**Background**

Supermarkets lend the same shopping baskets all day, and staff can't wipe every handle between customers. We sell equipment to supermarkets and need a floor cabinet that disinfects a whole stack of nested baskets with ultraviolet light, unattended, near the shop entrance.

The baskets are given: 470 x 360 mm at the rim, 220 mm deep, 0.9 kg each, nesting at a pitch of 19 mm. The rim is 11 mm high and 20 mm wide. Two handles, 10 mm wide and 6 mm thick, lie on it. They are hinged at the long sides, 88 mm left and right of the middle.

**Goals**

- Treat a stack of 60 baskets within 15 minutes, from a cold start.
- Give every surface that a hand grips on the handles at least 8 mJ/cm² at 254 nm, also with aged lamps.
- Let one person roll the full 54 kg stack in and out, with no lifting and no threshold.
- Let shoppers watch the baskets being treated.

**Constraints**

- Floor space 1,000 x 1,000 mm with the door shut, handles included; height 2,300 mm.
- Mass without baskets 180 kg at most.
- 100 V single phase, rated 680 W.
- Ultraviolet outside the cabinet no more than 0.2 µW/cm², the limit for an eight-hour day.
- Opening the door or pressing an emergency stop ends light and motion.
- Indoor use, with dust and wet mopping.
- 100 cabinets a year.

The maker has a general workshop for machining, welding, sheet metal and plastics. Foundries, moulders, forges, printers, platers, electronics assemblers and the usual component catalogues are within reach.

---

## What the handles ask for

A nested stack leaves 19 - 11 = 8 mm between rims, and the handles lie in that gap. Light from outside can't reach their undersides. Each basket must be uncovered and its handles raised.

Fifteen minutes less one minute of lamp warm-up leaves 14 s per basket. The lift carries up to 530 N of baskets and a carriage of about 17 kg, together 695 N.

## Opening the stack where it stands

| Choice | Taken | Alternative | Why it loses |
|---|---|---|---|
| Reaching a basket | Lift all baskets above one rim, treat, set down | Move baskets one by one to a second pile | Each travels about 1,400 mm on average, and the empty gripper about 950 mm back: 13 s at 180 mm/s, which leaves 1 s for gripping and light |
| Lift | Two chains on one cross shaft | Two 20 mm screws | At 10 mm lead they turn at 1,080 rpm, above their whirling speed of about 700. A 20 mm lead cures that, but the screws still need a linkage to stay in step |
| Handles | Raised | Left lying | Their undersides stay dark |

The lift rises 300 mm, the first of them before the fingers touch the rim. The basket above hangs 220 mm below its rim, so 19 + 299 - 220 = 98 mm opens over the uncovered rim. That is room for handles at about 39 degrees.

## Lifting the stack level

A ring-shaped carriage surrounds the stack. Four open ball bushings guide it on two supported 20 mm shafts, set diagonally so that both side plates are one part. Beam tops travel from z 302 to 1,778 between buffers. The carriage parks above the door opening.

A 400 W servo motor gives 1.27 N m x 60 x 0.7 = 53 N m at the cross shaft, or about 1,530 N at the 17-tooth sprockets, against 695 N needed. At 3,000 rpm it lifts at 180 mm/s. Its brake holds the stack when power fails.

The gearhead sits near the left end, so the shaft's long side twists more: 12 N m over 612 mm of 20 mm steel gives 0.34 degrees, or 0.2 mm at the chain. That needs no second drive. A jack screw at each chain anchor levels the carriage.

The drive can peak at 3,000 N. Overtravel sensors signal 4 mm before the buffers.

## Getting into an 8 mm gap

Two fingers at the front and two at the back slide in 35 mm, between the handle hinges, where the gap is clear. They are 3 mm thick with a 1 mm nose. Laser sensors find the gap, because small nesting errors add up over 60 baskets.

If only two fingers carry, each takes 265 N at 13.6 mm from its slide: 265 x 13.6 / (28 x 3² / 6) = 86 MPa, well below the 205 MPa at which stainless steel 304 yields. The load is vertical, so it doesn't push the fingers back.

Baskets stick together. A blade with a plastic pad between each pair of fingers therefore holds the lower rim down with 60 N while the lift starts. Four flared guides draw a leaning stack to within 2 mm of the middle.

## Raising handles into the light

Spring-wire tines swing 60 degrees under the carriage. Their spade tips slide over the rim and wedge in under the handles. The lift then raises tines and handles together. A misplaced handle bends the wire and not the mechanism.

Four 15 W tubes ride under the side plates, the nearest about 90 mm from a raised grip. One tube emits about 4 W of UV-C over 288 mm: 4 / (2π x 0.288 x 0.09) = 25 W/m². In 4.5 s that is 11 mJ/cm² on a face turned squarely to it.

Lift moves, with the 19 mm step to the next rim, take 709 / 180 = 3.9 s; fingers, blades and tines add 3.7 s. With the exposure, a basket takes about 12 s.

## A glazed cage without a threshold

The frame is slot profile: 60 x 60 posts, 30 x 60 rails and a 30 x 90 crown that carries the lift. Fittings clamp anywhere along the slots. A welded frame distorts, so its shaft seats would need machining or far more shimming.

Clear polycarbonate shows the process and stops UV-C. Foam round the panes, pile round the door and lipped kick plates close the gaps.

The dolly rolls on the shop floor: the 1.5 mm floor plate is cut away along both castor tracks, and the skirt that closes the gap below swings with the door. Flared guides, a back stop and a 40 N magnet place the dolly. The lift starts only when a sensor sees each rear leg.

## Pieces for a hundred cabinets

At this volume no piece repays a mould or die of its own, so shapes are straight cuts, simple bends and drilled blocks.

| Pieces | Material | Process and what it asks |
|---|---|---|
| Posts, rails, uprights, door frame | aluminium 6063-T6 | Standard extrusion, sawn; key holes reach the hidden screws |
| Panes | polycarbonate, 5 mm | Routed flat |
| Kick plates | PET, 5 mm | Laser, hot bend |
| Side plates, beams, decks, slides | aluminium 6061-T6 | Laser or saw, then mill; reamed dowel holes |
| Roof, tray, reflectors, control cover | aluminium 5052-H32 | Laser, bend |
| Fingers, blades, hangers, guides, skirt | stainless steel 304 | Laser, bend or bevel |
| Drive plates, buffer brackets | mild steel S235, zinc plated | Laser and bend, or sawn angle |
| Cross shaft | steel C45 | Turned, keyways milled |
| Blade pads | acetal | Milled |
| Dolly | mild steel S235, powder coated | Bent tube and bar, welded |

Each deck and hanger sits on one round pin and one diamond pin. Two round pins would demand a closer hole spacing than these parts hold.

Drives, chains, bearings, lamps, hinges, castors and controls are bought.

## Cables, assembly and service

Supply, drive and controller sit in a tray under the roof. Three cables and an earth wire hang in a loop to the carriage, where two boards run the grippers.

Legs and rails go up first, then crown, uprights and shafts. The carriage is built on the bench and lowered in from above. Tray, lift drive and chains follow, then roof, door and panes. Tubes twist out from inside once their wire guard is off. Wire loops let the roof be lifted and unplugged.

## Check against the brief

| Target | Verdict |
|---|---|
| 60 baskets in 15 min | To be tested; about 13 min by the sum above, with little allowed for ramps |
| 8 mJ/cm² on every gripped surface | Missed: the handle's narrow inner edge is shaded and gets an estimated 2. Top and underside are estimated at 10 with aged tubes, to be tested |
| Roll in, no threshold | No threshold: met, castors stay on the shop floor. Headroom: missed, a full stack has only 5 mm, which a nesting error of 0.1 mm per basket uses up; how much more worn baskets need is to be measured. One person: the pull to start is the magnet's 40 N plus the castors' drag, to be measured too |
| Visible process | Met with new panes, which are clear on all four sides; UV-C yellows polycarbonate, so how long they stay clear is to be tested |
| 1,000 x 1,000 x 2,300 mm | Met: 824 wide, 884 deep over pull and breaker handle, 2,064 high |
| 180 kg | To be weighed; estimated 150 kg, plus 4 kg of dolly |
| 100 V, 680 W | Met by sum: lifting 695 x 0.18 / 0.7 = 179 W, 24 V supply 180 W at the mains, lamps 60 W, drive control 30 W, together 449 W; the 231 W left for losses in motor and drive is more than the lifting itself takes |
| Leakage 0.2 µW/cm² | To be tested on each cabinet, also over the roof's vents |
| Door and emergency stop | Met by the circuit: both open a safety relay that cuts the lamps, the drives and the brake's current, so that the brake closes; to be tested on each cabinet |
| Dust and wet mopping | To be tested; ball bearings are sealed, and frame and sheet metal near the floor are stainless, anodised or coated, but the lift's shafts are bare steel from 245 mm up, and its chains and idler sprockets only blackened from about 160 mm up. Plated or stainless ones must replace them before release |
| 100 a year | No dedicated tooling needed; whether the workshop has the hours for about two cabinets a week is to be worked out |

Weak spots I must mend or watch:

- The handle's inner edge needs a microbial test before any claim is made for it. It also needs four times the light, and 4 x 4.5 = 18 s of exposure doesn't fit into 14 s per basket, so before release two more tubes must swing in over the open basket, each within 90 mm of a raised handle's inner edge, and the dose, the time per basket and the 24 V load be measured.
- The 60th basket passes under the header with 5 mm to spare. A nesting error of 0.1 mm per basket would use that up. Before release the header must go up, and with it the door's top, the parked carriage, the lift's upper end, the tray and the crown, by an amount to be measured on stacks of worn baskets; 2,300 - 2,064 = 236 mm of height is free. The model doesn't show either change yet: it still has only four tubes, and the header and the parts that must rise with it are at their present height.
- The 24 V supply gives 6.25 A, and the loads add up to 5.8 A. If the drive that swings the new tubes takes the measured load past the supply, a larger one must go in.
- A carriage jammed on its way down puts 3,000 N on each idler pin, which then relies on its clamped sleeve; a jam on one side alone can double that. Without the sleeve's help the pin sees 3,000 x 18 / (π x 12³ / 32) = 318 MPa, and S235 yields at 235. The servo drive must get a lower force limit for the way down, or the pin a larger diameter, before release.
- Cut edges of roof, skirt, control plate, posts and stiles need deburring by hand.

design.py (build123d, millimetres) builds the pieces and their assembly, and ends with product, the parts list, where each made piece names the folder of its shop programs. Its other words: bodies: what moves as one, the first standing still; joins: how the copies of a body hold; joints: a tree, each at 0 in the pose drawn; stops: copies that meet at the end of a range; loops: pins that close a linkage; couples: gears, screws, belts and cables; cables: drawn only; order: each copy with the way it comes from, and how far; show: about six seconds of the product at work; carries: the load of its use; yearly: how many are made in a year; spec: the ratings, loads, sizes and flows of such a product; drives: what moves each axis; tools: tool points with their payload. Part 1 of 5:

FILE: design.py
"""Ultraviolet shopping basket sanitiser: a glazed slot-profile cabinet with a chain lift, two gripper heads and four lamps."""

import math
from functools import cache

from build123d import *


RIGHT, BACK, UP = Vector(1, 0, 0), Vector(0, 1, 0), Vector(0, 0, 1)
BOTH, ORIGIN = (-1, 1), [(0, 0, 0)]
ON_BASE = (Align.CENTER, Align.CENTER, Align.MIN)
CLEAR = {2.5: 2.9, 3: 3.4, 4: 4.5, 5: 5.5, 6: 6.6, 8: 9, 10: 11}  # clearance holes
PITCH = {2.5: 0.45, 3: 0.5, 4: 0.7, 5: 0.8, 6: 1, 8: 1.25, 10: 1.5, 12: 1.75}  # coarse threads
CORE = {2.5: 2.05, 3: 2.5, 4: 3.3, 5: 4.2, 6: 5, 8: 6.8, 10: 8.5, 12: 10.2}  # tap drills
CLINCH = {3: (4.2, 6.3, 1.5), 4: (5.4, 7.9, 2), 5: (6.4, 8.7, 2)}  # self-clinching nuts: hole, body and its height
WASHERS = {"Washer M4": (4.3, 9, 0.8), "Washer M6": (6.4, 12, 1.6), "Washer M8": (8.4, 16, 1.6), "Washer M10": (10.5, 20, 2), "Large washer": (6.4, 18, 1.6)}
NUTS = {3: (5.5, 2.4), 4: (7, 3.2), 5: (8, 4.7), 6: (10, 5.2), 8: (13, 6.8), 12: (18, 10.8)}  # across flats, and height
PRESS = 0.02  # interference of pins and bushes in reamed holes; a ball bearing takes half
LEAD_IN, SLIP = 0.5, 0.01  # chamfer of reamed bores and of the shafts that enter them; play of a ground shaft

# Slot profiles, 30 series, slot 8
CELL = 30
SLOT_W, LIP, CAVITY_W, SLOT_DEEP = 8.2, 2.1, 16.5, 9
WEB = 2  # webs and skins inside the section
CORNER_R, CORNER_VOID = 2, 4.2
HUB_D = 17  # tube in the middle of a post, which takes the foot
KEY_HOLE = 7  # lets the key reach a blind joint's screw
SINK_D = 11  # lets an M6 head bear on the floor of a slot
JOINT_TAP, FOOT_TAP = 24, 30

# Cabinet
WIDTH, HEIGHT = 820, 2060  # square in plan
HALF = WIDTH / 2
POST, CROWN = 2 * CELL, 3 * CELL
BASE_Z = 110
CROWN_Z = HEIGHT - CROWN
SPAN = WIDTH - 2 * POST
WALL = HALF - CELL / 2  # slot line of the walls
INSIDE = HALF - CELL
BOTTOM_Z, MID_Z, HEADER_Z = BASE_Z + CELL, 1075, 1500  # middles of the 30 x 60 rails
CAP_T = 3
FOOT_D, FOOT_H, FOOT_STUD = 60, 30, 100
ANGLE_LEG, ANGLE_T, ANGLE_L = 30, 5, 24
ROOF_T = 1.5
ROOF_SCREWS = [(s * WALL, y) for s in BOTH for y in (-300, 300)] + [(0, s * WALL) for s in BOTH]
FAN_AT, FAN_SIDE, FAN_T, FAN_HOLES = (150, 120), 80, 25, 71.5
VENT_AT, VENT_W, VENT_PITCH = (-150, -200), 5, 9

# Door
DOOR_GAP, DOOR_Z, DOOR_H = 3, 116, 1350
DOOR_W = SPAN - 2 * DOOR_GAP
STILE_X = (DOOR_W - CELL) / 2
DOOR_RAIL_Z = (DOOR_Z + CELL / 2, 796, DOOR_Z + DOOR_H - CELL / 2)
HINGE_Z = [205 + 383 * k for k in range(4)]
HINGE_SIDE, HINGE_T, HINGE_HOLES = 47, 4.5, 30
HINGE_X = (SPAN - DOOR_GAP) / 2
HINGE_REACH = (CELL + DOOR_GAP) / 2
PULL_D, PULL_SPAN, PULL_OUT, PULL_R, PULL_TAP = 12, 110, 40, 18, 13
SKIRT_Z, SKIRT_W, SKIRT_T = 24, 690, 1.5
SKIRT_H = DOOR_RAIL_Z[0] + 10 - SKIRT_Z
PILE_W, PILE_IN = 6, 2  # light stop in the gap round the door
LOCK_Z, LOCK_L, LOCK_HOLES, STRIKE_T = DOOR_RAIL_Z[1], 90, 66, 6  # right behind the pull, which so can't twist the door

# Glazing
PANE_T, PANE_GAP, PANE_HOLE = 5, 2, 6
PANE_R, SEAL_T = 1, 3  # foam tape round each pane, squeezed by a third
PANE_SEAT = 9  # from the slot line to the pane's back
BLOCK_SCREW, GUSSET_SCREW = 12, 13  # from the edge of the opening
GUSSET_LEG, GUSSET_T, GUSSET_SLOT = 34, 2, 24
BLOCK_END = 30  # from a corner to the nearest edge block
# Each opening: its width, its lower and upper edge, and whether its corners have gussets
OPENINGS = {
    "Window pane": (SPAN, HEADER_Z + CELL, CROWN_Z, True),
    "Upper door pane": (DOOR_W - 2 * CELL, DOOR_RAIL_Z[1] + CELL / 2, DOOR_RAIL_Z[2] - CELL / 2, True),
    "Lower door pane": (DOOR_W - 2 * CELL, DOOR_RAIL_Z[0] + CELL / 2, DOOR_RAIL_Z[1] - CELL / 2, True),
    "Upper wall pane": (SPAN, MID_Z + CELL, CROWN_Z, False),
    "Lower wall pane": (SPAN, BOTTOM_Z + CELL, MID_Z - CELL, False),
    "Inlet pane": (SPAN, BOTTOM_Z + CELL, MID_Z - CELL, False),
}
SEALS = {name: name.replace("Inlet", "Lower wall").replace("pane", "seal") for name in OPENINGS}
INLET_X, INLET_Z, INLET_CUT, INLET_HOLES = 280, 270, (27.5, 47.5), 40  # IEC 60320 C14 module, as seen from behind
BREAKER_Z, BREAKER_CUT, BREAKER_HOLES, BREAKER_DEEP = 900, (42, 70), 82, 55  # above the inlet, at the height of a hand

# Control plate
PANEL_X, PANEL_Z, PANEL_W, PANEL_H, PANEL_T = 178, 1612, 314, 118, 2
PANEL_SCREWS = [(s * 149, t * 50) for s in BOTH for t in BOTH]
BUTTON_X = [-100 + 49 * k for k in range(4)]
BUTTON_Y, BUTTON_HOLE = 12, 22.3  # IEC 60947-5-1, 22 mm
STOP_X = 104
ROCKER_Y, ROCKER_CUT = -28, (22, 19.2)
PANEL_CUT = (250, 80)  # in the pane
COVER_W, COVER_H, COVER_DEEP, COVER_T, COVER_FOOT = 276, 110, 46, 1.5, 17  # its back stays 18 from the passing deck
COVER_CABLE_X, COVER_GROMMET = 110, 20

# Lift
LIFT_DOWN, LIFT_UP = 178, 1298  # to the buffers; the lowest rim is taken 7 above the lower ones
PARK = LIFT_UP - 10  # where the carriage waits while the dolly is changed
UPRIGHT_X, UPRIGHT_Y, UPRIGHT_TOP = INSIDE - CELL / 2, 100, 2040
UPRIGHT_FACE = INSIDE - CELL
FOOT_BOLT_Z = (BOTTOM_Z - CELL / 2, BOTTOM_Z + CELL / 2)
HEAD_BOLT_Z = (CROWN_Z + CELL / 2, CROWN_Z + 1.5 * CELL)
GUIDE_D, GUIDE_H, GUIDE_BASE, GUIDE_NECK, GUIDE_PITCH = 20, 22, 17, 8.1, 75  # supported shaft rail TSUW20
GUIDE_Z, GUIDE_L = 245, 1670
GUIDE_SCREWS = [GUIDE_L / 2 + (k - 3.5) * 3 * GUIDE_PITCH for k in range(8)]  # every third hole takes a screw; the others are left out
SHIM_T, SHIM_SIZE = 1, (20, 30)  # packs of 0 to 2 under each screw set the rails to the carriage's width
GUIDE_OUT = SHIM_T + GUIDE_H
BUSHING_W, BUSHING_L, BUSHING_SEAT, BUSHING_HOLES, BUSHING_MOUTH, BUSHING_FLARE = 48, 50, 23, 35, 10, 60  # SBR20UU
CHAIN_P, CHAIN_LINKS, TEETH = 12.7, 300, 17  # ISO 606 08B-1
ROLLER_D, LINK_H, LINK_INSIDE, LINK_OUTSIDE, LINK_T = 8.51, 11.8, 7.75, 11.3, 1.6
PITCH_R = CHAIN_P / 2 / math.sin(math.pi / TEETH)
CHAIN_X, SHAFT_Y, SHAFT_Z = 368, -PITCH_R, 2000
CENTRES = (CHAIN_LINKS - TEETH) / 2 * CHAIN_P
IDLER_Z = SHAFT_Z - CENTRES
SPROCKET_D, TOOTH_W, SPROCKET_HUB, SPROCKET_L, SPROCKET_SCREW = 74, 7.2, 50, 28, 14
SHAFT_D, SHAFT_L = 20, 750
KEY_W, KEY_L, GEAR_KEY_L, KEY_DEEP, KEY_X = 6, 20, 50, 3.5, 358  # DIN 6885 A
HEAD_PLATE_T, HEAD_PLATE_H, PLATE_W = 10, 80, 2 * UPRIGHT_Y + CELL
FLANGE_BOLTS = 90  # UCFL204
GEAR_X, GEAR_W, GEAR_SIDE, GEAR_NOSE, GEAR_BOLTS = -294, 80, 90, 75, 64
GEAR_COLLAR, INPUT_SCREW = 12, 54  # set screws lock the hollow shafts
MOTOR_SIDE, MOTOR_L, MOTOR_BOLTS, MOTOR_SHAFT, GEAR_RATIO = 60, 150, 49.5, 14, 60
TORQUE_T, TORQUE_H, TORQUE_STEP, TORQUE_END = 5, 84, 68, 120  # along the plate from the shaft
TORQUE_SCREWS = [(102, s * 25) for s in BOTH]
FOOT_PLATE_T, FOOT_PLATE_Z, FOOT_PLATE_H, FOOT_FLANGE = 4, 116, 112, 32
IDLER_HEAD_D, IDLER_HEAD_L, IDLER_D, IDLER_L, IDLER_W, IDLER_THREAD = 22, 24, 12, 40, 10, 15
TENSION_IN, TENSION_DOWN, TENSION_UP = 16, 14, 4  # the idler takes up more than a pitch of wear
SLEEVE_D, SLEEVE_BORE, SLEEVE_L = 17, IDLER_D + 0.2, CHAIN_X - IDLER_W / 2 - UPRIGHT_FACE
BUFFER_D, BUFFER_H, BUFFER_STUD, BUFFER_OUT = 25, 12, 10, 19  # gives about 1 under the drive's peak force
BRACKET_LEG, BRACKET_T, BRACKET_BOLTS = 40, 6, (12, 31)  # from the heel of a buffer's bracket
BOX_Y, BOX_Z, BOX_SIZE = -37, 1528, (150, 70, 20)

# Carriage; heights are from the top of its beams
CARRIAGE_Z = 480
SIDE_X, SIDE_T = UPRIGHT_FACE - GUIDE_OUT - BUSHING_SEAT, 8
BEAM_Y, BEAM_W, BEAM_H = 260, 20, 45
BEAM_L = 2 * (SIDE_X - SIDE_T)
BEAM_SCREWS, BEAM_TAP, BEAM_DOWEL, DOWEL_DEEP = (-9, -36), 15, -BEAM_H / 2, 14
DIAMOND_D, DIAMOND_L, DIAMOND_LAND, DIAMOND_ANGLE = 5.96, 6, 1, 60  # head of a diamond pin, for a hole 6 H7
SIDE_TOP, MAST_TOP, MAST_W = 70, 130, 54
BUSHING_Z = (-18, 102)
ANCHOR_Z = SHAFT_Z - 118.5 * CHAIN_P - CARRIAGE_Z  # level with an inner link
ANCHOR_L = CHAIN_X - SIDE_X - LINK_OUTSIDE / 2 - LINK_T
ANCHOR_Y, ANCHOR_H, ANCHOR_T, ANCHOR_SCREWS = -14.5, 56, 16, 32
ANCHOR_TAP, LUG_TAP = 20, 12
ANCHOR_TRIM = 7  # each way, over half a pitch: a jack screw on each anchor levels the carriage and shares the load
JACK_Z, JACK_SIZE, JACK_SCREWS, JACK_L = 60, (44, 16, 24), 28, 40
LUG_HOLES = [(k - 1.5) * CHAIN_P for k in range(4)]
STRIKER_OUT, STRIKER_W, STRIKER_H, STRIKER_SCREWS = 40, 48, 30, 28
OVERRUN = 4  # from an overtravel signal to the buffer; the servo drive stops in 2
HOME_Z = (1725, 1775)  # the left sensors see the ball bushings, the right ones the striker
LOW_END_Z, HIGH_END_Z = CARRIAGE_Z - LIFT_DOWN - STRIKER_H / 2, CARRIAGE_Z + LIFT_UP + STRIKER_H / 2
BUFFER_SEATS = [(LOW_END_Z - BUFFER_H, UP), (HIGH_END_Z + BUFFER_H, -UP)]  # height, and the way that the buffer points
LIFT_SENSORS = [*[(-1, z) for z in HOME_Z], (1, HIGH_END_Z - OVERRUN), (1, LOW_END_Z + OVERRUN)]  # side and height
BOARD_Y, BOARD_Z, BOARD_SIZE, BOARD_HOLES, BOARD_T, STANDOFF = -195, 35, (110, 64), (102, 56), 1.6, 8
MOTOR_SOCKETS, SENSOR_SOCKETS = [(-36 + 20 * k, -26) for k in range(3)], [(18.5, -5), *[(46, -18 + 12 * k) for k in range(4)]]  # on the board
FEED_SOCKET, LINK_SOCKET = (28, 22), (28, -22)
BOND_AT = (-112, 38)  # earth screw
CLAMP_Y, CLAMP_Z, LOOP_Y, LOOP_Z = -160, 35, 310, 350  # ends of the travelling cables
CLAMP_OUT, CLAMP_T = 25, 14  # a spacer holds the loops clear of the lamps' fittings
CLAMP_WAYS = {12: 7, -12: 8, -24: 8, 22: 2.5}  # place and diameter: 24 V with RS-485, two lamp cables of 7 x 0.5, earth

# Lamps
LAMP_Z, LAMP_D, LAMP_L, LAMP_OUT = (-85, -215), 16, 288, 17  # G16T5 on G5 caps
HOLDER_SCREW, GUARD_Y, GUARD_D, GUARD_OUT, GUARD_R = 165, 179, 3, 34, 6
REFLECTOR_L, REFLECTOR_T, REFLECTOR_BASE, REFLECTOR_WING, REFLECTOR_ANGLE = 350, 0.8, 34, 24, 55
STRAP_Y, STRAP_W, STRAP_T, STRAP_SCREWS = 171, 30, 3, (-12, -34)
GUARD_LEG, GUARD_THREAD = GUARD_OUT + STRAP_T + 3, 12
LAMP_BOX_Y, LAMP_BOX_Z, LAMP_BOX, LAMP_BOX_SCREWS = 228, -20, (40, 44, 28), 28  # joins a lamp cable to the holders' leads

# Gripper head; y is from the middle of its beam toward the stack
GRIP_STROKE, STRIP_STROKE, TINE_SWING = 35, 35, 60
DECK_W, DECK_FRONT, DECK_REAR, DECK_T = 190, -80, 65, 8
DECK_SCREWS, DECK_DOWELS = (-48, -16, 16, 48), (-32, 32)
NOTCH_W, NOTCH_Y = 58, 14  # way for the stripper blade
RAIL_X, RAIL_Y, RAIL_L, RAIL_PITCH, RAIL_H = 75, 15, 100, 40, 16  # miniature rail 15
RUNNER_Y, RUNNER_HOLES, RUNNER_BORE = -3, 25, 3.5
SLIDE_Z, SLIDE_T, SLIDE_FRONT, SLIDE_REAR = DECK_T + RAIL_H, 8, -26, 38
SLIDE_TOP = SLIDE_Z + SLIDE_T
STOP_PIN = (45, 18)
FLAG, FLAG_H, SENSOR_GAP, SENSOR_L = (-46, 22), 3.6, 1, 36  # a bolt's head under the slide stands over a sensor at each end of the stroke
SENSOR_X, SENSOR_Y, SENSOR_Z = FLAG[0], (FLAG[1], FLAG[1] + GRIP_STROKE), SLIDE_Z - FLAG_H - SENSOR_GAP
FINGER_X, FINGER_W, FINGER_T, FINGER_TIP, FINGER_SCREWS = 55, 28, 3, 61, (-2, 28)
NOSE_T, NOSE_ANGLE = 1, 12  # fingers and blade end in a wedge, which finds the gap and lifts a low rim
PAD_NOSE_T, PAD_NOSE_ANGLE = 0.5, 30
RIM_SENSOR_X, RIM_SENSOR_Y, RIM_SENSOR, RIM_SENSOR_HOLES = 65, 52, (31, 20, 10.8), 25.4  # under the deck, 28 from the rims and two gaps below the fingers
SCREW_Z, STEPPER_Y = 47, -38
NEMA17, NEMA17_HOLES, NEMA11, NEMA11_HOLES, PILOT = 42.3, 31, 28, 23, 22
LEAD_D, LEAD, LEAD_L = 10, 4, 57  # Tr10 x 4
MOUNT_T, MOUNT_SCREWS = 3, (28, -58)
NUT_Y, NUT_BLOCK, NUT_BARREL, NUT_HOLES, NUT_BLOCK_SCREWS = -24, (44, 10, 29), 14, 21, 33
BRIDGE_Y, BRIDGE_SIZE, BRIDGE_SCREWS, BRIDGE_GROOVE = 25, (80, 30, 27), 70, 4
STRIP_HOLE, STRIP_TAP, PILOT_DEEP = 7, 10, 2.5
STRIP_MOTOR_L, STRIP_SCREW_L = 51, 90
BLADE_SENSOR, BLADE_SENSOR_D, BLADE_SENSOR_PITCH, BLADE_SENSOR_GAP = (25, 10), 5, 0.5, 0.6  # sees that the blade is up
ROD_X, ROD_D, ROD_L, BUSH_D, BUSH_L = 21, 6, 60, 8, 10
ROD_THREAD, STRIP_THREAD = 9.5, 7
BLADE_W, PAD_T, PAD_SCREWS = 36, 2, (9, 13)
HANGER_T, HANGER_SCREWS, HANGER_SCREW_Z, STEM_W, TAB_Z = 5, 64, -28, 20, -276
HANGER_Y, HANGER_DOWELS = -BEAM_W / 2, (-16, 16)
AXLE_Y, AXLE_Z, AXLE_D, AXLE_L = 15, -224, 8, 330
FLAT_W, FLAT_R = 6, AXLE_D / 2 - 0.5  # seats of the set screws
EAR_X, EAR_H, BEARING_D = 153, 26, 16  # F688
CRANK_Y, CRANK_Z, CRANK_X, CRANK_R, CRANK_T, CRANK_HUB = -40, -80, 23, 25, 8, 20
GEARBOX_X, GEARBOX_PCD = STEM_W / 2 + HANGER_T, 28
LINK_L = math.hypot(AXLE_Y - CRANK_Y, AXLE_Z - CRANK_Z)
COUPLER_T, PIN_D, PIN_L, PIN_BUSH_D, PIN_BUSH_L = 4, 5, 6, 7, 5  # the link and its pivots
LINK_LEAN = math.degrees(math.atan2(AXLE_Y - CRANK_Y, CRANK_Z - AXLE_Z))
CRANK_REST = LINK_LEAN - TINE_SWING / 2
TINE_X, TINE_L, TINE_D, TINE_REST, TINE_SEAT = 160, 75, 3, 90 - TINE_SWING, 6  # level at the end of its swing
TIP_W, TIP_L, TIP_T, TIP_NOSE_W, TIP_HEEL_W = 18, 26, 6, 6, 8
TIP_EDGE, TIP_ANGLE = 0.8, 17  # the spade wedges in between a handle and its rim
HUB_OD, HUB_L, HUB_NOSE, HUB_NOSE_D, TINE_PRESS = 24, 10, 0.8, 10.4, TINE_D - PRESS
HUB_SCREW = CRANK_REST + 90 - TINE_REST  # puts the set screws of hubs and crank on flats in one plane
HOME_SENSOR_X, HOME_SENSOR_Y, HOME_SENSOR_Z = CRANK_X + CRANK_T / 2, AXLE_Y - 14.5, AXLE_Z + 5
TIE_X, TIE_W, TIE_T, TIE_ROOM = 175, 4.8, 1.2, (5, 11)  # room for the cables above and below the beam

# Tray and electrics
TRAY_Z, TRAY_T, TRAY_Y, TRAY_LIP, TRAY_NOTCH, TRAY_SCREW_Y = 1925, 2, 347.5, 55, (335, 125), 235
DIN_Y, DIN_L, DIN_SCREWS = 265, 520, (-240, 0, 240)  # EN 60715, 35 x 7.5
MODULES = {"Brake relay": (-216, 18, 80, 75), "Power supply": (-183, 40, 125, 110), "Lamp relay": (-150, 18, 80, 75), "Contactor": (-115, 45, 78, 85),
           "Safety relay": (-20, 45, 100, 105), "Controller": (85, 150, 90, 80), "Terminal row": (210, 70, 50, 42)}  # x, width, length, height
CHASSIS = {"Servo drive": ([(170, -200)], (160, 140, 45)), "Ballast": ([(-190, -270), (-190, -170)], (150, 40, 28)), "Mains filter": ([(-110, 130)], (70, 50, 35))}
EAR, PLUGS = 8, {"Servo drive": 7, "Ballast": 5, "Mains filter": 4}
GROMMETS, GROMMET_D = [(300, -305), (-310, -305), (335, 265), (-315, 315)], 36
EARTH_STUDS = [(-272 - 28 * k, 215) for k in range(4)]  # one each for the wires of carriage, inlet, roof and frame
ROOF_STUD, FRAME_BOND, STUD_D, LUG_L = (-328, 280), (-INSIDE, 290, HEAD_BOLT_Z[1]), 4, 16
DUCT_Z, DUCT_L = 340, 1460

# Floor, dolly and baskets
FLOOR_T, FLOOR_L, FLOOR_TAB_W = 1.5, 680, 40
LEVELLING = 4  # the feet set the cabinet square to the floor that the dolly stands on, and the slots take up its bumps
TRACK_W, TRACK_END, TONGUE_W = 100, 225, 140  # the plate is cut away where the castors run
KICK_T, KICK_W, KICK_WING, KICK_Z, KICK_TOP = 5, 692, 32, 6, BASE_Z - 2  # clear guards, set back under the rails and behind the skirt
KICK_SCREWS, KICK_TAB_W = (-178, 178), 114
KICK_LIP_T = 1  # foot and lip of the clear seal on each guard's lower edge and ends
BASE_SEAL_W, BASE_SEAL_T = 15, 10  # foam tape under rails and posts laps the guards' upper edges
FENCE_X, FENCE_T, FENCE_H, FENCE_FLARE_Y, FENCE_MOUTH_Y = 238.5, 3, 30, -190, -346
FENCE_Z = FOOT_BOLT_Z[0]
LEG_X, LEG_Y, TUBE_D, TUBE_WALL, HOOP_R = 228, 168, 19, 1.5, 50
BACK_STOP_Y, BACK_STOP_T, BACK_STOP_H, BACK_STOP_LEG, BACK_STOP_SCREWS = LEG_Y + TUBE_D / 2, 4, 40, 54, (24, 42)
DOLLY_SENSOR_X, DOLLY_SENSOR_IN, MAGNET_D, MAGNET_T, MAGNET_Z = 223.5, 0.5, 25, 8, 198
BAR_D, BAR_Z, BADGE_W, BADGE_T = 10, 176, 100, 3
CASTOR_D, CASTOR_H, CASTOR_TRAIL, CASTOR_STEM = 75, 100, 30, 20
LEG_Z = CASTOR_H + 5  # the bushes stand out of the legs, for the weld
BASKETS, UNCOVERED = 60, 10
BASKET_L, BASKET_W, BASKET_H, BASKET_R, BASKET_TAPER, BASKET_WALL = 470, 360, 220, 60, 0.125, 2
RIM_W, RIM_H, NEST, FIRST_RIM_Z = 20, 11, 19, 337
RIB_X, HANDLE_X, HANDLE_W, HANDLE_T = 78, 88, 10, 6
RIM_R, HANDLE_R = 2, 2.5  # moulded edges
HOOP_Z = FIRST_RIM_Z - NEST - TUBE_D / 2
CENTRING = math.radians(50)  # round the hoops' bends to the upper side bars; with the hoops they centre the lowest basket within 2
SIDE_BARS = [(LEG_X, BAR_Z), (LEG_X - HOOP_R * (1 - math.sin(CENTRING)), HOOP_Z - HOOP_R * (1 - math.cos(CENTRING)))]

# Four guides on the carriage draw a leaning stack to the middle
STACK_PLAY, FUNNEL_W, FUNNEL_T = 2, 30, 4
FUNNEL_FOOT, FUNNEL_SCREWS, FUNNEL_TAP, FUNNEL_LAND, FUNNEL_FLARE = 40, (15, 32), 10, 35, (30, 55)
HEAD_GUIDE_Z, HEAD_GUIDE_REACH = -43, BEAM_Y - BEAM_W / 2 - BASKET_W / 2 - STACK_PLAY
SIDE_GUIDE_Y, SIDE_GUIDE_Z, SIDE_GUIDE_REACH = 25, 20, BEAM_L / 2 - BASKET_L / 2 - STACK_PLAY


# ---------------------------------------------------------------- features that many pieces share

def at(origin, z=UP, x=None):
    """A place by its origin and the directions of its z and x."""
    return Location(Plane(origin, x_dir=x, z_dir=z))


def square(side, other=None):
    return [(s * side / 2, t * (other or side) / 2) for s in BOTH for t in BOTH]


def block(x0, x1, y0, y1, z0, z1, mode=Mode.ADD):
    with Locations(((x0 + x1) / 2, (y0 + y1) / 2, (z0 + z1) / 2)):
        return Box(abs(x1 - x0), abs(y1 - y0), abs(z1 - z0), mode=mode)


def peg(d, starts, way, length, mode=Mode.ADD):
    with Locations(*[at(start, way) for start in starts]):
        Cylinder(d / 2, length, align=ON_BASE, mode=mode)


def bore(d, starts, way, depth):
    peg(d, starts, way, depth, Mode.SUBTRACT)


def tapped(m, starts, way, depth):
    """Blind threads, drilled three pitches deeper, to the drill's point."""
    drilled = depth + 3 * PITCH[m]
    bore(m, starts, way, depth)
    bore(CORE[m], starts, way, drilled)
    with Locations(*[at(Vector(start) + way * drilled, way) for start in starts]):
        Cone(CORE[m] / 2, 0, 0.3 * CORE[m], align=ON_BASE, mode=Mode.SUBTRACT)


def lead_in(d, starts, way):
    """Chamfers the mouths of bores."""
    with Locations(*[at(start, way) for start in starts]):
        Cone(d / 2 + LEAD_IN, d / 2, LEAD_IN, align=ON_BASE, mode=Mode.SUBTRACT)


def reamed_bore(d, starts, way, depth):
    """Reamed bores, with a lead-in."""
    bore(d, starts, way, depth)
    lead_in(d, starts, way)


def wedge(tip, z, angle, width):
    """Bevels the upper side of the end at y = tip, from the height z."""
    run = 20
    rise = run * math.tan(math.radians(angle))
    with BuildSketch(Plane.YZ, mode=Mode.PRIVATE) as waste:
        Polygon((tip, z), (tip, z + rise), (tip - run, z + rise), align=None)
    extrude(waste.sketch, amount=width / 2, both=True, mode=Mode.SUBTRACT)


def circles(d, centres):
    with Locations(*centres):
        Circle(d / 2, mode=Mode.SUBTRACT)


def strip(points, t):
    """The section of a sheet whose middle runs through the points, bent to an inside radius of one thickness."""
    points = [Vector(*p) for p in points]
    ways = [(b - a).normalized() for a, b in zip(points, points[1:])]
    sides = [way.rotate(Axis.Z, 90) for way in ways]
    mitres = [sides[0], *[(a + b) / (1 + a.dot(b)) for a, b in zip(sides, sides[1:])], sides[-1]]
    left, right = [[p + m * (s * t / 2) for p, m in zip(points, mitres)] for s in (1, -1)]
    with BuildSketch(mode=Mode.PRIVATE) as section:
        Polygon(*right, *left[::-1], align=None)
        for k in range(1, len(points) - 1):
            inner, outer = (left[k], right[k]) if ways[k - 1].cross(ways[k]).Z > 0 else (right[k], left[k])
            fillet(section.vertices().sort_by_distance(inner)[0], t)
            fillet(section.vertices().sort_by_distance(outer)[0], 2 * t)
    return section.sketch


def fold(origin, along, up, points, width, t):
    """Adds bent sheet: the points lie in the plane of along and up, and the width is centred on it."""
    plane = Plane(origin, x_dir=along, z_dir=along.cross(up))
    extrude((plane * strip(points, t)).faces()[0], amount=width / 2, both=True)


def flange(heel, out, up, width, height, t):
    """Adds a square flange to a sheet; heel is the middle of the bend's outer corner."""
    fold(heel, out, up, [(-3 * t, t / 2), (-t / 2, t / 2), (-t / 2, height)], width, t)


def hexagon(across, z, height, mode=Mode.ADD):
    with BuildSketch(Plane.XY.offset(z), mode=Mode.PRIVATE) as flats:
        RegularPolygon(across / 2, 6, major_radius=False)
    extrude(flats.sketch, amount=height, mode=mode)


def turned(*profile):
    """Adds a body of revolution about z from (radius, z) points."""
    with BuildSketch(Plane.XZ, mode=Mode.PRIVATE) as half:
        Polygon(*profile, align=None)
    revolve(half.sketch, axis=Axis.Z)


def wire_u(span, height, radius, d, wall=None):
    """A U of rod or tube in the XZ plane, its ends on z = 0."""
    with BuildPart() as bent:
        with BuildLine() as path:
            FilletPolyline((-span / 2, 0, 0), (-span / 2, 0, height), (span / 2, 0, height), (span / 2, 0, 0), radius=radius)
        with BuildSketch():
            with Locations((-span / 2, 0)):
                Circle(d / 2)
                if wall:
                    Circle(d / 2 - wall, mode=Mode.SUBTRACT)
        sweep(path=path.wire())
    return bent.part


def make_rod(d, length):
    with BuildPart() as rod:
        Cylinder(d / 2, length, align=ON_BASE)
    return rod.part


# ---------------------------------------------------------------- frame

def cells(count):
    return [(k - (count - 1) / 2) * CELL for k in range(count)]


@cache
def profile_section(nx, ny):
    """Slot profile of nx by ny cells, with an M8 core in each."""
    floor, core = CELL / 2 - SLOT_DEEP, CELL / 2 - SLOT_DEEP - WEB / math.sqrt(2)
    slope = CAVITY_W / 2 - core
    half_slot = [(SLOT_W / 2, 1), (SLOT_W / 2, -LIP), (CAVITY_W / 2, -LIP), (CAVITY_W / 2, slope - SLOT_DEEP), (core, -SLOT_DEEP)]
    neck = CELL / 2 - CAVITY_W / 2 - WEB
    half_void = [(neck, CELL / 2 - WEB), (neck, core + SLOT_DEEP - neck), (SLOT_DEEP, core), (SLOT_DEEP, -core)]
    if nx == 1:
        half_void += [(u, -v) for u, v in half_void[1::-1]]
    else:
        half_void += [(HUB_D / 2 * math.sin(math.radians(a)), HUB_D / 2 * math.cos(math.radians(a)) - CELL / 2) for a in (38, 13)]
    with BuildSketch() as section:
        RectangleRounded(nx * CELL, ny * CELL, CORNER_R)
        for turn, along, deep in ((0, nx, ny), (90, ny, nx), (180, nx, ny), (270, ny, nx)):
            with Locations(*[Rot(0, 0, turn) * Pos(u, deep * CELL / 2) for u in cells(along)]):
                Polygon(*half_slot[::-1], *[(-u, v) for u, v in half_slot], align=None, mode=Mode.SUBTRACT)
        voids = [Pos(0, v) * Rot(0, 0, 90) for v in cells(ny - 1)] if nx == 1 else [Rot(0, 0, 90 * k) * Pos(0, CELL / 2) for k in range(4)]
        if voids:
            with Locations(*voids):
                Polygon(*half_void[::-1], *[(-u, v) for u, v in half_void], align=None, mode=Mode.SUBTRACT)
        circles(CORE[8], [(x, y) for x in cells(nx) for y in cells(ny)])
        circles(CORNER_VOID, square(nx * CELL - 2 * floor + 5, ny * CELL - 2 * floor + 5))
        if nx == 2:
            circles(CORE[12], [(0, 0)])
    return section.sketch


def end_threads(cores, length):
    bore(8, [(0, y, 0) for y in cores], UP, JOINT_TAP)
    bore(8, [(0, y, length) for y in cores], -UP, JOINT_TAP)


POST_L = CROWN_Z - BASE_Z
POST_KEY_HOLES = [z + s * CELL / 2 - BASE_Z for z in (BOTTOM_Z, MID_Z, HEADER_Z) for s in BOTH]
POST_TOP_CORES = [(CELL / 2, CELL / 2), (CELL / 2, -CELL / 2), (-CELL / 2, CELL / 2)]


def make_post():
    """One post serves all four corners; its outer corner is +x +y."""
    with BuildPart() as post:
        extrude(profile_section(2, 2), amount=POST_L)
        bore(KEY_HOLE, [(-CELL, CELL / 2, z) for z in POST_KEY_HOLES], RIGHT, POST)
        bore(KEY_HOLE, [(CELL / 2, -CELL, z) for z in POST_KEY_HOLES], BACK, POST)
        bore(8, [(x, y, POST_L) for x, y in POST_TOP_CORES], -UP, JOINT_TAP)
        bore(12, [(0, 0, 0)], UP, FOOT_TAP)
    return post.part


def make_rail():
    with BuildPart() as rail:
        extrude(profile_section(1, 2), amount=SPAN)
        end_threads(cells(2), SPAN)
    return rail.part


def make_cross_rail():
    with BuildPart() as rail:
        extrude(profile_section(1, 3), amount=2 * INSIDE)
        end_threads((-CELL, CELL), 2 * INSIDE)
    return rail.part


CROWN_L = WIDTH - 2 * CAP_T
CROWN_SIDE_HOLES = [(y, CROWN_L / 2 + s * WALL) for s in BOTH for y in (-CELL, CELL)]
CROWN_TOP_HOLES = [CROWN_L / 2 + s * y for s in BOTH for y in (WALL, WALL - CELL)]


def make_crown_rail():
    with BuildPart() as rail:
        extrude(profile_section(1, 3), amount=CROWN_L)
        bore(KEY_HOLE, [(-CELL / 2, y, z) for y, z in CROWN_SIDE_HOLES], RIGHT, CELL)
        bore(KEY_HOLE, [(0, -CROWN / 2, z) for z in CROWN_TOP_HOLES], BACK, CROWN)
    return rail.part


def cross_drilled(length, holes):
    """A 30 x 30 profile with holes along x, each a diameter and a height."""
    with BuildPart() as bar:
        extrude(profile_section(1, 1), amount=length)
        for d, z in holes:
            bore(d, [(-CELL / 2, 0, z)], RIGHT, CELL)
    return bar.part


UPRIGHT_L = UPRIGHT_TOP - BASE_Z
WALL_HOLES = [(CLEAR[6], z - BASE_Z) for z in FOOT_BOLT_Z + HEAD_BOLT_Z]
UPRIGHT_HOLES = WALL_HOLES + [(CLEAR[6], z - way.Z * bolt - BASE_Z) for z, way in BUFFER_SEATS for bolt in BRACKET_BOLTS]
GUIDE_HOLES = [GUIDE_Z + z - BASE_Z for z in GUIDE_SCREWS]
GUIDE_UPRIGHT_HOLES = WALL_HOLES + [(CLEAR[6], z) for z in GUIDE_HOLES]
STILE_HOLES = [(KEY_HOLE, z - DOOR_Z) for z in DOOR_RAIL_Z]
PULL_HOLES = [DOOR_RAIL_Z[1] - DOOR_Z + s * PULL_SPAN / 2 for s in BOTH]
DOOR_RAIL_L = DOOR_W - 2 * CELL


def make_upright():
    return cross_drilled(UPRIGHT_L, UPRIGHT_HOLES)


def make_guide_upright():
    with BuildPart() as upright:
        add(cross_drilled(UPRIGHT_L, GUIDE_UPRIGHT_HOLES))
        bore(SINK_D, [(-CELL / 2, 0, z) for z in GUIDE_HOLES], RIGHT, SLOT_DEEP)
    return upright.part


def make_hinge_stile():
    return cross_drilled(DOOR_H, STILE_HOLES)


def make_pull_stile():
    with BuildPart() as stile:
        add(cross_drilled(DOOR_H, STILE_HOLES))
        bore(CLEAR[6], [(0, -CELL / 2, z) for z in PULL_HOLES], BACK, CELL)
        bore(SINK_D, [(0, CELL / 2, z) for z in PULL_HOLES], -BACK, SLOT_DEEP)
    return stile.part


def make_door_rail():
    with BuildPart() as rail:
        extrude(profile_section(1, 1), amount=DOOR_RAIL_L)
        end_threads([0], DOOR_RAIL_L)
    return rail.part


def make_angle_bracket():
    with BuildPart() as angle:
        block(0, ANGLE_LEG, 0, ANGLE_T, -ANGLE_L / 2, ANGLE_L / 2)
        block(0, ANGLE_T, 0, ANGLE_LEG, -ANGLE_L / 2, ANGLE_L / 2)
        bore(CLEAR[6], [(CELL / 2, 0, 0)], BACK, ANGLE_T)
        bore(CLEAR[6], [(0, CELL / 2, 0)], RIGHT, ANGLE_T)
    return angle.part


def make_roof():
    with BuildPart() as roof:
        with BuildSketch():
            RectangleRounded(CROWN_L, CROWN_L, 4)
            circles(CLEAR[5], ROOF_SCREWS)
            circles(STUD_D, [ROOF_STUD])
            circles(CLEAR[4], [(FAN_AT[0] + x, FAN_AT[1] + y) for x, y in square(FAN_HOLES)])
            with Locations(FAN_AT):
                with GridLocations(1, VENT_PITCH, 1, 7):
                    SlotOverall(58, VENT_W, mode=Mode.SUBTRACT)
            with Locations(VENT_AT):
                with GridLocations(70, VENT_PITCH, 2, 7):
                    SlotOverall(58, VENT_W, mode=Mode.SUBTRACT)
        extrude(amount=ROOF_T)
    return roof.part


def make_end_cap():
    with BuildPart() as cap:
        with BuildSketch():
            RectangleRounded(CELL, CROWN, CORNER_R)
        extrude(amount=CAP_T)
        peg(CORE[8] + 0.08, [(0, y, 0) for y in cells(3)], -UP, 6)
    return cap.part


def make_foot_stud():
    with BuildPart() as stud:
        turned((0, 12), (6, 12), (6, FOOT_H + FOOT_STUD - 1), (5, FOOT_H + FOOT_STUD), (0, FOOT_H + FOOT_STUD))
        hexagon(17, FOOT_H - 6, 6)
    return stud.part


def make_foot_pad():
    with BuildPart() as pad:
        turned((0, 0), (FOOT_D / 2, 0), (FOOT_D / 2, 10), (FOOT_D / 2 - 3, 15), (13, FOOT_H - 6), (6, FOOT_H - 6), (6, 12), (0, 12))
    return pad.part


# ---------------------------------------------------------------- door and glazing

def make_pull():
    with BuildPart() as pull:
        add(wire_u(PULL_SPAN, PULL_OUT, PULL_R, PULL_D))
        tapped(6, [(s * PULL_SPAN / 2, 0, 0) for s in BOTH], UP, PULL_TAP)
    return pull.part


def make_skirt():
    """Lies on the back of the door and closes the gap that the dolly needs."""
    with BuildPart() as skirt:
        with BuildSketch():
            with Locations((0, SKIRT_H / 2)):
                RectangleRounded(SKIRT_W, SKIRT_H, 3)
            circles(CLEAR[6], [(x, DOOR_RAIL_Z[0] - SKIRT_Z) for x in KICK_SCREWS])
        extrude(amount=SKIRT_T)
    return skirt.part


def make_door_pile():
    """Runs up one edge of the door, over its top and down the other."""
    with BuildPart() as pile:
        block(-SPAN / 2, SPAN / 2, 0, PILE_W, 0, HEADER_Z - CELL - DOOR_Z)
        block(-DOOR_W / 2, DOOR_W / 2, 0, PILE_W, 0, DOOR_H, Mode.SUBTRACT)
    return pile.part


def countersunk(starts, way, depth):
    """Seats for ISO 10642 M5."""
    bore(CLEAR[5], starts, way, depth)
    with Locations(*[at(start, way) for start in starts]):
        Cone(5.6, 2.5, 3.1, align=ON_BASE, mode=Mode.SUBTRACT)


def make_hinge_leaf(side):
    """side 1: the leaf on the post, with the outer knuckles and the pin; -1: the leaf on the door."""
    knuckles = [(-HINGE_SIDE / 2, -8.1), (8.1, HINGE_SIDE / 2)] if side > 0 else [(-8, 8)]
    with BuildPart() as leaf:
        block(side * (HINGE_T + 0.2), side * HINGE_SIDE / 2, 0, HINGE_T, -HINGE_SIDE / 2, HINGE_SIDE / 2)
        fillet(leaf.edges().filter_by(Axis.Y).group_by(Axis.X)[-1 if side > 0 else 0], 3)
        for low, high in knuckles:
            peg(2 * HINGE_T - 0.2, [(0, 0, low)], UP, high - low)
            block(0, side * (HINGE_T + 1), 0, HINGE_T - 0.3, low, high)
        if side > 0:
            peg(4, [(0, 0, -9)], UP, 18)
        else:
            bore(4.1, [(0, 0, -9)], UP, 18)
        countersunk([(side * HINGE_REACH, 0, s * HINGE_HOLES / 2) for s in BOTH], BACK, HINGE_T)
    return leaf.part


def make_door_lock():
    with BuildPart() as lock:
        block(-9, 13, -LOCK_L / 2, LOCK_L / 2, 0, CELL)
        fillet(lock.edges().filter_by(Axis.Y).group_by(Axis.Z)[-1], 2)
        bore(CLEAR[5], [(0, s * LOCK_HOLES / 2, 0) for s in BOTH], UP, CELL)
        bore(9.5, [(0, s * LOCK_HOLES / 2, CELL) for s in BOTH], -UP, 6)
    return lock.part


def make_lock_strike():
    with BuildPart() as strike:
        with BuildSketch():
            RectangleRounded(24, LOCK_L, 3)
        extrude(amount=STRIKE_T)
        countersunk([(0, s * LOCK_HOLES / 2, STRIKE_T) for s in BOTH], -UP, STRIKE_T)
    return strike.part


def pane_fixings(name):
    """From the middle of the opening: its gusset corners, and its edge blocks, each a point and the way into the opening."""
    width, low, high, gussets = OPENINGS[name]
    w, h = width / 2, (high - low) / 2
    corners = [(-w, -h), (w, -h), (w, h), (-w, h)] if gussets else []
    blocks = [(Vector(s * w, 0), RIGHT * -s) for s in BOTH]
    for s in BOTH:
        blocks += [(Vector(x, s * h), BACK * -s) for x in ([0] if gussets else [BLOCK_END - w, 0, w - BLOCK_END])]
    return corners, blocks


def pane_screws(name):
    corners, blocks = pane_fixings(name)
    return [(x - math.copysign(GUSSET_SCREW, x), y - math.copysign(GUSSET_SCREW, y)) for x, y in corners] + [tuple(p + way * BLOCK_SCREW)[:2] for p, way in blocks]


def pane_size(name):
    width, low, high, _ = OPENINGS[name]
    return width - 2 * PANE_GAP, high - low - 2 * PANE_GAP


def make_seal(name):
    w, h = pane_size(name)
    with BuildPart() as seal:
        with BuildSketch():
            RectangleRounded(w + 2 * SEAL_T, h + 2 * SEAL_T, PANE_R + SEAL_T)
            RectangleRounded(w, h, PANE_R, mode=Mode.SUBTRACT)
        extrude(amount=PANE_T)
    return seal.part


def make_pane(name):
    """Polycarbonate, which stops the ultraviolet."""
    _, low, high, _ = OPENINGS[name]
    with BuildPart() as pane:
        with BuildSketch():
            RectangleRounded(*pane_size(name), PANE_R)
            circles(PANE_HOLE, pane_screws(name))
            if name == "Window pane":
                x, y = PANEL_X, PANEL_Z - (low + high) / 2
                circles(CLEAR[4], [(x + u, y + v) for u, v in PANEL_SCREWS])
                with Locations((x, y - 4)):
                    RectangleRounded(*PANEL_CUT, 6, mode=Mode.SUBTRACT)
            if name == "Inlet pane":
                x, y = INLET_X, INLET_Z - (low + high) / 2
                circles(CLEAR[3], [(x + s * INLET_HOLES / 2, y) for s in BOTH])
                with Locations((x, y)):
                    RectangleRounded(*INLET_CUT, 2, mode=Mode.SUBTRACT)
                y = BREAKER_Z - (low + high) / 2
                circles(CLEAR[3], [(x, y + s * BREAKER_HOLES / 2) for s in BOTH])
                with Locations((x, y)):
                    RectangleRounded(*BREAKER_CUT, 2, mode=Mode.SUBTRACT)
        extrude(amount=PANE_T)
    return pane.part


def make_gusset():
    """Stiffens a corner and carries the pane's screw; z = 0 is the slot line."""
    t, leg, root = GUSSET_T, GUSSET_LEG, 2 * GUSSET_T
    with BuildPart() as gusset:
        with BuildSketch(Plane.XY.offset(PANE_SEAT - t)):
            Polygon((root, root), (leg, root), (leg, 8), (8, leg), (root, leg), align=None)
        extrude(amount=t)
        flange((GUSSET_SLOT, 0, PANE_SEAT), -BACK, -UP, 2 * (leg - GUSSET_SLOT), PANE_SEAT + 8, t)
        flange((0, GUSSET_SLOT, PANE_SEAT), -RIGHT, -UP, 2 * (leg - GUSSET_SLOT), PANE_SEAT + 8, t)
        bore(CLEAR[5], [(GUSSET_SLOT, 0, 0)], BACK, t)
        bore(CLEAR[5], [(0, GUSSET_SLOT, 0)], RIGHT, t)
        bore(CLINCH[5][0], [(GUSSET_SCREW, GUSSET_SCREW, PANE_SEAT)], -UP, t)
    return gusset.part


def hammer_head(length, z, height):
    """Passes the slot and locks at a quarter turn."""
    with BuildSketch(Plane.XY.offset(z), mode=Mode.PRIVATE) as plan:
        Rectangle(7.8, length)
        fillet([v for v in plan.vertices() if v.X * v.Y > 0], 3.5)
    extrude(plan.sketch, amount=height)


def make_pane_block():
    with BuildPart() as holder:
        block(-10, 10, -PANE_SEAT, PANE_SEAT, 0, 20)
        chamfer(holder.edges().filter_by(Axis.Y).group_by(Axis.Z)[-1], 3)
        hammer_head(7.8, -LIP, LIP)
        hammer_head(16, -LIP - 2.4, 2.4)
        bore(5, [(0, PANE_SEAT, BLOCK_SCREW)], -BACK, 10)
    return holder.part


# ---------------------------------------------------------------- controls

def make_control_plate():
    with BuildPart() as plate:
        with BuildSketch():
            RectangleRounded(PANEL_W, PANEL_H, 2)
            circles(BUTTON_HOLE, [(x, BUTTON_Y) for x in [*BUTTON_X, STOP_X]])
            circles(CLEAR[3], PANEL_SCREWS)
            with Locations((STOP_X, ROCKER_Y)):
                Rectangle(*ROCKER_CUT, mode=Mode.SUBTRACT)
        extrude(amount=PANEL_T)
    return plate.part


def make_control_cover():
    """Shields the contact blocks from the lamps and the carriage."""
    t, w, deep = COVER_T, (COVER_W - COVER_T) / 2, COVER_T / 2 - COVER_DEEP
    end = COVER_W / 2 + COVER_FOOT
    with BuildPart() as cover:
        fold((0, 0, 0), RIGHT, UP, [(-end, -t / 2), (-w, -t / 2), (-w, deep), (w, deep), (w, -t / 2), (end, -t / 2)], COVER_H, t)
        for s in BOTH:
            flange((0, s * (COVER_H / 2 + 2 * t), -COVER_DEEP), BACK * s, UP, COVER_W - 6 * t, COVER_DEEP - 2, t)
        bore(CLINCH[3][0], [(x, y, 0) for x, y in PANEL_SCREWS], -UP, t)
        bore(COVER_GROMMET, [(COVER_CABLE_X, COVER_H / 2, -20)], BACK, 3 * t)
    return cover.part


def button_barrel(seat=0):
    """Threaded barrel and contact block behind the panel."""
    peg(22, [(0, 0, 0)], -UP, 16 + seat)
    block(-7, 7, -7, 7, -16, -44)


def make_round_button():
    with BuildPart() as button:
        turned((0, 0), (14.8, 0), (14.8, 7), (13.5, 9), (11.3, 9), (11.3, 7), (10.8, 7), (10.8, 9.5), (0, 10))
        button_barrel()
    return button.part


def make_square_button():
    with BuildPart() as button:
        block(-14, 14, -14, 14, 0, 8)
        fillet(button.edges().filter_by(Axis.Z), 2)
        block(-11.5, 11.5, -11.5, 11.5, 6, 8, Mode.SUBTRACT)
        block(-11, 11, -11, 11, 6, 9.5)
        button_barrel()
    return button.part


def make_emergency_stop():
    with BuildPart() as button:
        turned((0, 0), (14.8, 0), (14.8, 10), (11, 10), (11, 17), (20, 19), (20, 27), (17, 31), (9, 33), (0, 33.5))
        button_barrel(2)
    return button.part


def make_stop_guard():
    """A plate under the collar, with a wing on each side of the mushroom."""
    with BuildPart() as guard:
        peg(64, [(0, 0, 0)], UP, 22)
        bore(54, [(0, 0, 2)], UP, 20)
        block(-40, 40, -23, 23, 0, 22, Mode.INTERSECT)
        bore(BUTTON_HOLE, [(0, 0, 0)], UP, 2)
    return guard.part


def make_button_nut():
    with BuildPart() as nut:
        turned((11, 0), (14.5, 0), (14.5, 6), (11, 6))
    return nut.part


def make_rocker():
    w, h = ROCKER_CUT[0] / 2 - 0.1, ROCKER_CUT[1] / 2 - 0.1
    with BuildPart() as rocker:
        block(-13, 13, -11, 11, 0, 2)
        block(-w, w, -h, h, -18, 0)
        with BuildSketch(Plane.YZ):
            Polygon((-7.5, 2), (7.5, 2), (7.5, 3), (0, 3.5), (-7.5, 6), align=None)
            for s in BOTH:  # barbs behind the plate
                Polygon(*[(s * h, -PANEL_T), (s * (h + 0.6), -PANEL_T), (s * h, -PANEL_T - 5)][::-s], align=None)
        extrude(amount=9, both=True)
    return rocker.part

def make_inlet():
    w, h = INLET_CUT[0] - 0.5, INLET_CUT[1] - 0.5
    with BuildPart() as inlet:
        with BuildSketch():
            RectangleRounded(31, 52, 3)
            SlotOverall(50, 12)
        extrude(amount=3)
        with BuildSketch():
            RectangleRounded(w, h, 2)
        extrude(amount=-45)
        block(-12, 12, -21, -5, -12, 3, Mode.SUBTRACT)
        peg(2.5, [(-7, -15, -12), (7, -15, -12), (0, -11, -12)], UP, 12)
        block(-10, 10, 8, 20, 3, 6)
        bore(CLEAR[3], [(s * INLET_HOLES / 2, 0, 0) for s in BOTH], UP, 3)
    return inlet.part


def make_breaker():
    """Its handle is the mains switch; handle and test button are outside, the covered terminals inside."""
    w, h = BREAKER_CUT[0] - 0.5, BREAKER_CUT[1] - 0.5
    with BuildPart() as breaker:
        with BuildSketch():
            RectangleRounded(w + 10, BREAKER_HOLES + 12, 4)
        extrude(amount=3)
        with BuildSketch():
            RectangleRounded(w, h, 2)
        extrude(amount=-BREAKER_DEEP)
        block(-14, 14, -6, 22, 3, 6)
        block(-11, 11, 9, 16, 6, 17)  # handle
        peg(8, [(0, -20, 3)], UP, 3)  # test button
        bore(CLEAR[3], [(0, s * BREAKER_HOLES / 2, 0) for s in BOTH], UP, 3)
    return breaker.part


# ---------------------------------------------------------------- lift

def make_guide_support():
    """The rail's saddle; x points from its base to the shaft."""
    half = [(0, GUIDE_BASE / 2), (3, GUIDE_BASE / 2), (10.5, GUIDE_NECK / 2), (GUIDE_H, GUIDE_NECK / 2)]
    with BuildPart() as support:
        with BuildSketch():
            Polygon(*[(x, -y) for x, y in half], *half[::-1], align=None)
            circles(GUIDE_D, [(GUIDE_H, 0)])
        extrude(amount=GUIDE_L)
        bore(CLEAR[6], [(0, 0, z) for z in GUIDE_SCREWS], RIGHT, GUIDE_H)
    return support.part


def make_guide_shaft():
    with BuildPart() as shaft:
        turned((0, 0), (GUIDE_D / 2 - 1, 0), (GUIDE_D / 2, 1), (GUIDE_D / 2, GUIDE_L - 1), (GUIDE_D / 2 - 1, GUIDE_L), (0, GUIDE_L))
        bore(6, [(-GUIDE_D / 2, 0, z) for z in GUIDE_SCREWS], RIGHT, 14)
    return shaft.part


def make_shim():
    """Slips in from the side, round a loosened screw."""
    with BuildPart() as shim:
        with BuildSketch():
            RectangleRounded(*SHIM_SIZE, 2)
            with Locations((SHIM_SIZE[0] / 2, 0)):
                SlotCenterToCenter(SHIM_SIZE[0], CLEAR[6], mode=Mode.SUBTRACT)
        extrude(amount=SHIM_T)
    return shim.part


def make_bushing():
    """Open ball bushing block; its seat is at +x, its opening at -x."""
    lip, flare = math.sqrt(GUIDE_D ** 2 - BUSHING_MOUTH ** 2) / 2, math.tan(math.radians(BUSHING_FLARE / 2))
    half = [(BUSHING_SEAT, BUSHING_W / 2), (-8, BUSHING_W / 2), (-16, 19), *[(-x, BUSHING_MOUTH / 2 + (x - lip) * flare) for x in (16, 4)]]
    with BuildPart() as bushing:
        with BuildSketch():
            Polygon(*half, *[(x, -y) for x, y in half[::-1]], align=None)
            circles(GUIDE_D + 0.04, [(0, 0)])
        extrude(amount=BUSHING_L / 2, both=True)
        bore(6, [(BUSHING_SEAT, y, z) for y, z in square(BUSHING_HOLES)], -RIGHT, 12)
    return bushing.part


def chain_links():
    """The place of each link: the drive sprocket is at the origin, the idler along +x."""
    run, wrap, pins = CENTRES / CHAIN_P, TEETH / 2, []
    for s in range(CHAIN_LINKS):
        if s < run:
            pins.append(Vector(s * CHAIN_P, PITCH_R))
        elif s < run + wrap:
            pins.append(Vector(CENTRES, 0) + Vector(0, PITCH_R).rotate(Axis.Z, (run - s) * 360 / TEETH))
        elif s < 2 * run + wrap:
            pins.append(Vector(CENTRES - (s - run - wrap) * CHAIN_P, -PITCH_R))
        else:
            pins.append(Vector(0, -PITCH_R).rotate(Axis.Z, (2 * run + wrap - s) * 360 / TEETH))
    return [Location((p + q) / 2, (0, 0, math.degrees(math.atan2(q.Y - p.Y, q.X - p.X)))) for p, q in zip(pins, pins[1:] + pins[:1])]


def chain_plates(across, thick):
    """The waisted outline of a link's plate."""
    a, b, c = CHAIN_P / 2, LINK_H / 2, 0.2 * LINK_H
    half = [(-a - b, -c), (-a - c, -b), (c - a, -b), (0, 1.2 - b), (a - c, -b), (a + c, -b), (a + b, -c)]
    with BuildSketch(*[Plane.XY.offset(s * across / 2 - (thick if s < 0 else 0)) for s in BOTH], mode=Mode.PRIVATE) as plates:
        Polygon(*half, *[(-x, -y) for x, y in half], align=None)
    for face in plates.sketch.faces():
        extrude(face, amount=thick, dir=UP)


def make_chain():
    """Inner links with their rollers and outer links in turn; the pins are left out."""
    ends = [s * CHAIN_P / 2 for s in BOTH]
    with BuildPart() as inner:
        chain_plates(LINK_INSIDE, (LINK_OUTSIDE - LINK_INSIDE) / 2)
        peg(ROLLER_D, [(x, 0, -LINK_INSIDE / 2) for x in ends], UP, LINK_INSIDE)
    with BuildPart() as outer:
        chain_plates(LINK_OUTSIDE, LINK_T)
    links = inner.part.solids(), outer.part.solids()
    return Part(Compound([solid.moved(place) for k, place in enumerate(chain_links()) for solid in links[k % 2]]).wrapped)


def sprocket_teeth():
    """A gap points along +x."""
    seat = ROLLER_D / 2 + 0.05
    with BuildSketch(Plane.XY.offset(-TOOTH_W / 2), mode=Mode.PRIVATE) as teeth:
        Circle(SPROCKET_D / 2)
        with PolarLocations(PITCH_R, TEETH):
            Circle(seat, mode=Mode.SUBTRACT)
            Polygon((-0.42 * seat, -0.9 * seat), (4, -6.6), (4, 6.6), (-0.42 * seat, 0.9 * seat), align=None, mode=Mode.SUBTRACT)
    extrude(teeth.sketch, amount=TOOTH_W)


def keyed_bore(z0, z1):
    bore(SHAFT_D, [(0, 0, z0)], UP, z1 - z0)
    block(0, SHAFT_D / 2 + 2.8, -KEY_W / 2, KEY_W / 2, z0, z1, Mode.SUBTRACT)


def make_sprocket():
    with BuildPart() as sprocket:
        sprocket_teeth()
        peg(SPROCKET_HUB, [(0, 0, -TOOTH_W / 2)], UP, SPROCKET_L)
        keyed_bore(-TOOTH_W, SPROCKET_L)
        bore(6, [(0, 0, SPROCKET_SCREW)], -RIGHT, SPROCKET_HUB)
    return sprocket.part


def make_idler():
    with BuildPart() as idler:
        sprocket_teeth()
        peg(32, [(0, 0, 0.5 - IDLER_W / 2)], UP, IDLER_W - 1)  # narrower than the inner ring, which is clamped
        bore(18.1, [(0, 0, -IDLER_W / 2)], UP, IDLER_W)
    return idler.part


def make_ring(bore_d, outside, z0, z1):
    with BuildPart() as ring:
        turned((bore_d / 2, z0), (outside / 2, z0), (outside / 2, z1), (bore_d / 2, z1))
    return ring.part


KEY_SEATS = [(-KEY_X, KEY_L), (GEAR_X + GEAR_W / 2, GEAR_KEY_L), (KEY_X, KEY_L)]


def make_cross_shaft():
    with BuildPart() as shaft:
        peg(SHAFT_D, [(-SHAFT_L / 2, 0, 0)], RIGHT, SHAFT_L)
        chamfer(shaft.edges().filter_by(GeomType.CIRCLE), 2 * LEAD_IN)
        with BuildSketch(Plane.XY.offset(SHAFT_D / 2 - KEY_DEEP)):
            for x, length in KEY_SEATS:
                with Locations((x, 0)):
                    SlotOverall(length, KEY_W)
        extrude(amount=KEY_DEEP, mode=Mode.SUBTRACT)
    return shaft.part


def make_key(length):
    with BuildPart() as key:
        with BuildSketch():
            SlotOverall(length, KEY_W)
        extrude(amount=KEY_W)
    return key.part


def make_head_plate():
    """x runs toward the back of the cabinet, from the line of the loaded chain run."""
    with BuildPart() as plate:
        with BuildSketch():
            RectangleRounded(PLATE_W, HEAD_PLATE_H, 5)
            circles(SPROCKET_HUB + 4, [(SHAFT_Y, 0)])
            circles(10, [(SHAFT_Y + s * FLANGE_BOLTS / 2, 0) for s in BOTH])
            circles(8, [(SHAFT_Y + x, y) for x, y in TORQUE_SCREWS])
            circles(CLEAR[6], [(s * UPRIGHT_Y, z - SHAFT_Z) for s in BOTH for z in HEAD_BOLT_Z])
        extrude(amount=HEAD_PLATE_T)
    return plate.part


def make_flange_unit():
    with BuildPart() as housing:
        with BuildSketch():
            Polygon((-49, -10.8), (-12, -27.5), (12, -27.5), (49, -10.8), (49, 10.8), (12, 27.5), (-12, 27.5), (-49, 10.8), align=None)
            Circle(30)
            with GridLocations(FLANGE_BOLTS, 1, 2, 1):
                Circle(11.5)
                Circle(6, mode=Mode.SUBTRACT)
        extrude(amount=12)
        turned((0, 12), (28, 12), (27, 25.5), (20, 25.5), (20, 23), (0, 23))
        peg(6, [(0, 26, 19)], BACK, 9)  # grease nipple
        bore(28.3, [(0, 0, 0)], UP, 26)
    return housing.part


TORQUE_OFFSET = UPRIGHT_FACE - HEAD_PLATE_T + GEAR_X


def make_torque_plate():
    """z = 0 is the gearhead's face; the foot lies on the head plate."""
    t = TORQUE_T
    with BuildPart() as plate:
        fold((0, 0, 0), RIGHT, UP, [(-GEAR_SIDE / 2, -t / 2), (TORQUE_STEP, -t / 2), (TORQUE_STEP, t / 2 - TORQUE_OFFSET), (TORQUE_END, t / 2 - TORQUE_OFFSET)], TORQUE_H, t)
        bore(34, [(0, 0, 0)], -UP, t)
        bore(CLEAR[8], [(x, y, 0) for x, y in square(GEAR_BOLTS) + TORQUE_SCREWS], -UP, TORQUE_OFFSET)
    return plate.part


def make_gearhead():
    with BuildPart() as case:
        block(-GEAR_SIDE / 2, GEAR_NOSE - 15, -GEAR_SIDE / 2, GEAR_SIDE / 2, 0, GEAR_W)
        fillet(case.edges().filter_by(Axis.Z), 8)
        block(0, GEAR_NOSE, -MOTOR_SIDE / 2, MOTOR_SIDE / 2, (GEAR_W - MOTOR_SIDE) / 2, (GEAR_W + MOTOR_SIDE) / 2)
        bore(30.1, [(0, 0, 0)], UP, GEAR_W)
        bore(46, [(0, 0, GEAR_W)], -UP, 2)
        bore(8, [(x, y, 0) for x, y in square(GEAR_BOLTS)], UP, 16)
        bore(50, [(GEAR_NOSE, 0, GEAR_W / 2)], -RIGHT, 4)
        bore(24.1, [(GEAR_NOSE, 0, GEAR_W / 2)], -RIGHT, GEAR_NOSE)
        bore(8, [(INPUT_SCREW, 0, GEAR_W / 2)], BACK, GEAR_SIDE)
        bore(5, [(GEAR_NOSE, y, GEAR_W / 2 + z) for y, z in square(MOTOR_BOLTS)], -RIGHT, 12)
    return case.part


def make_gearhead_output():
    with BuildPart() as output:
        peg(30, [(0, 0, 0)], UP, GEAR_W)
        peg(40, [(0, 0, GEAR_W)], UP, GEAR_COLLAR)
        keyed_bore(0, GEAR_W + GEAR_COLLAR)
        bore(6, [(0, 0, GEAR_W + GEAR_COLLAR / 2)], -RIGHT, 20)
    return output.part
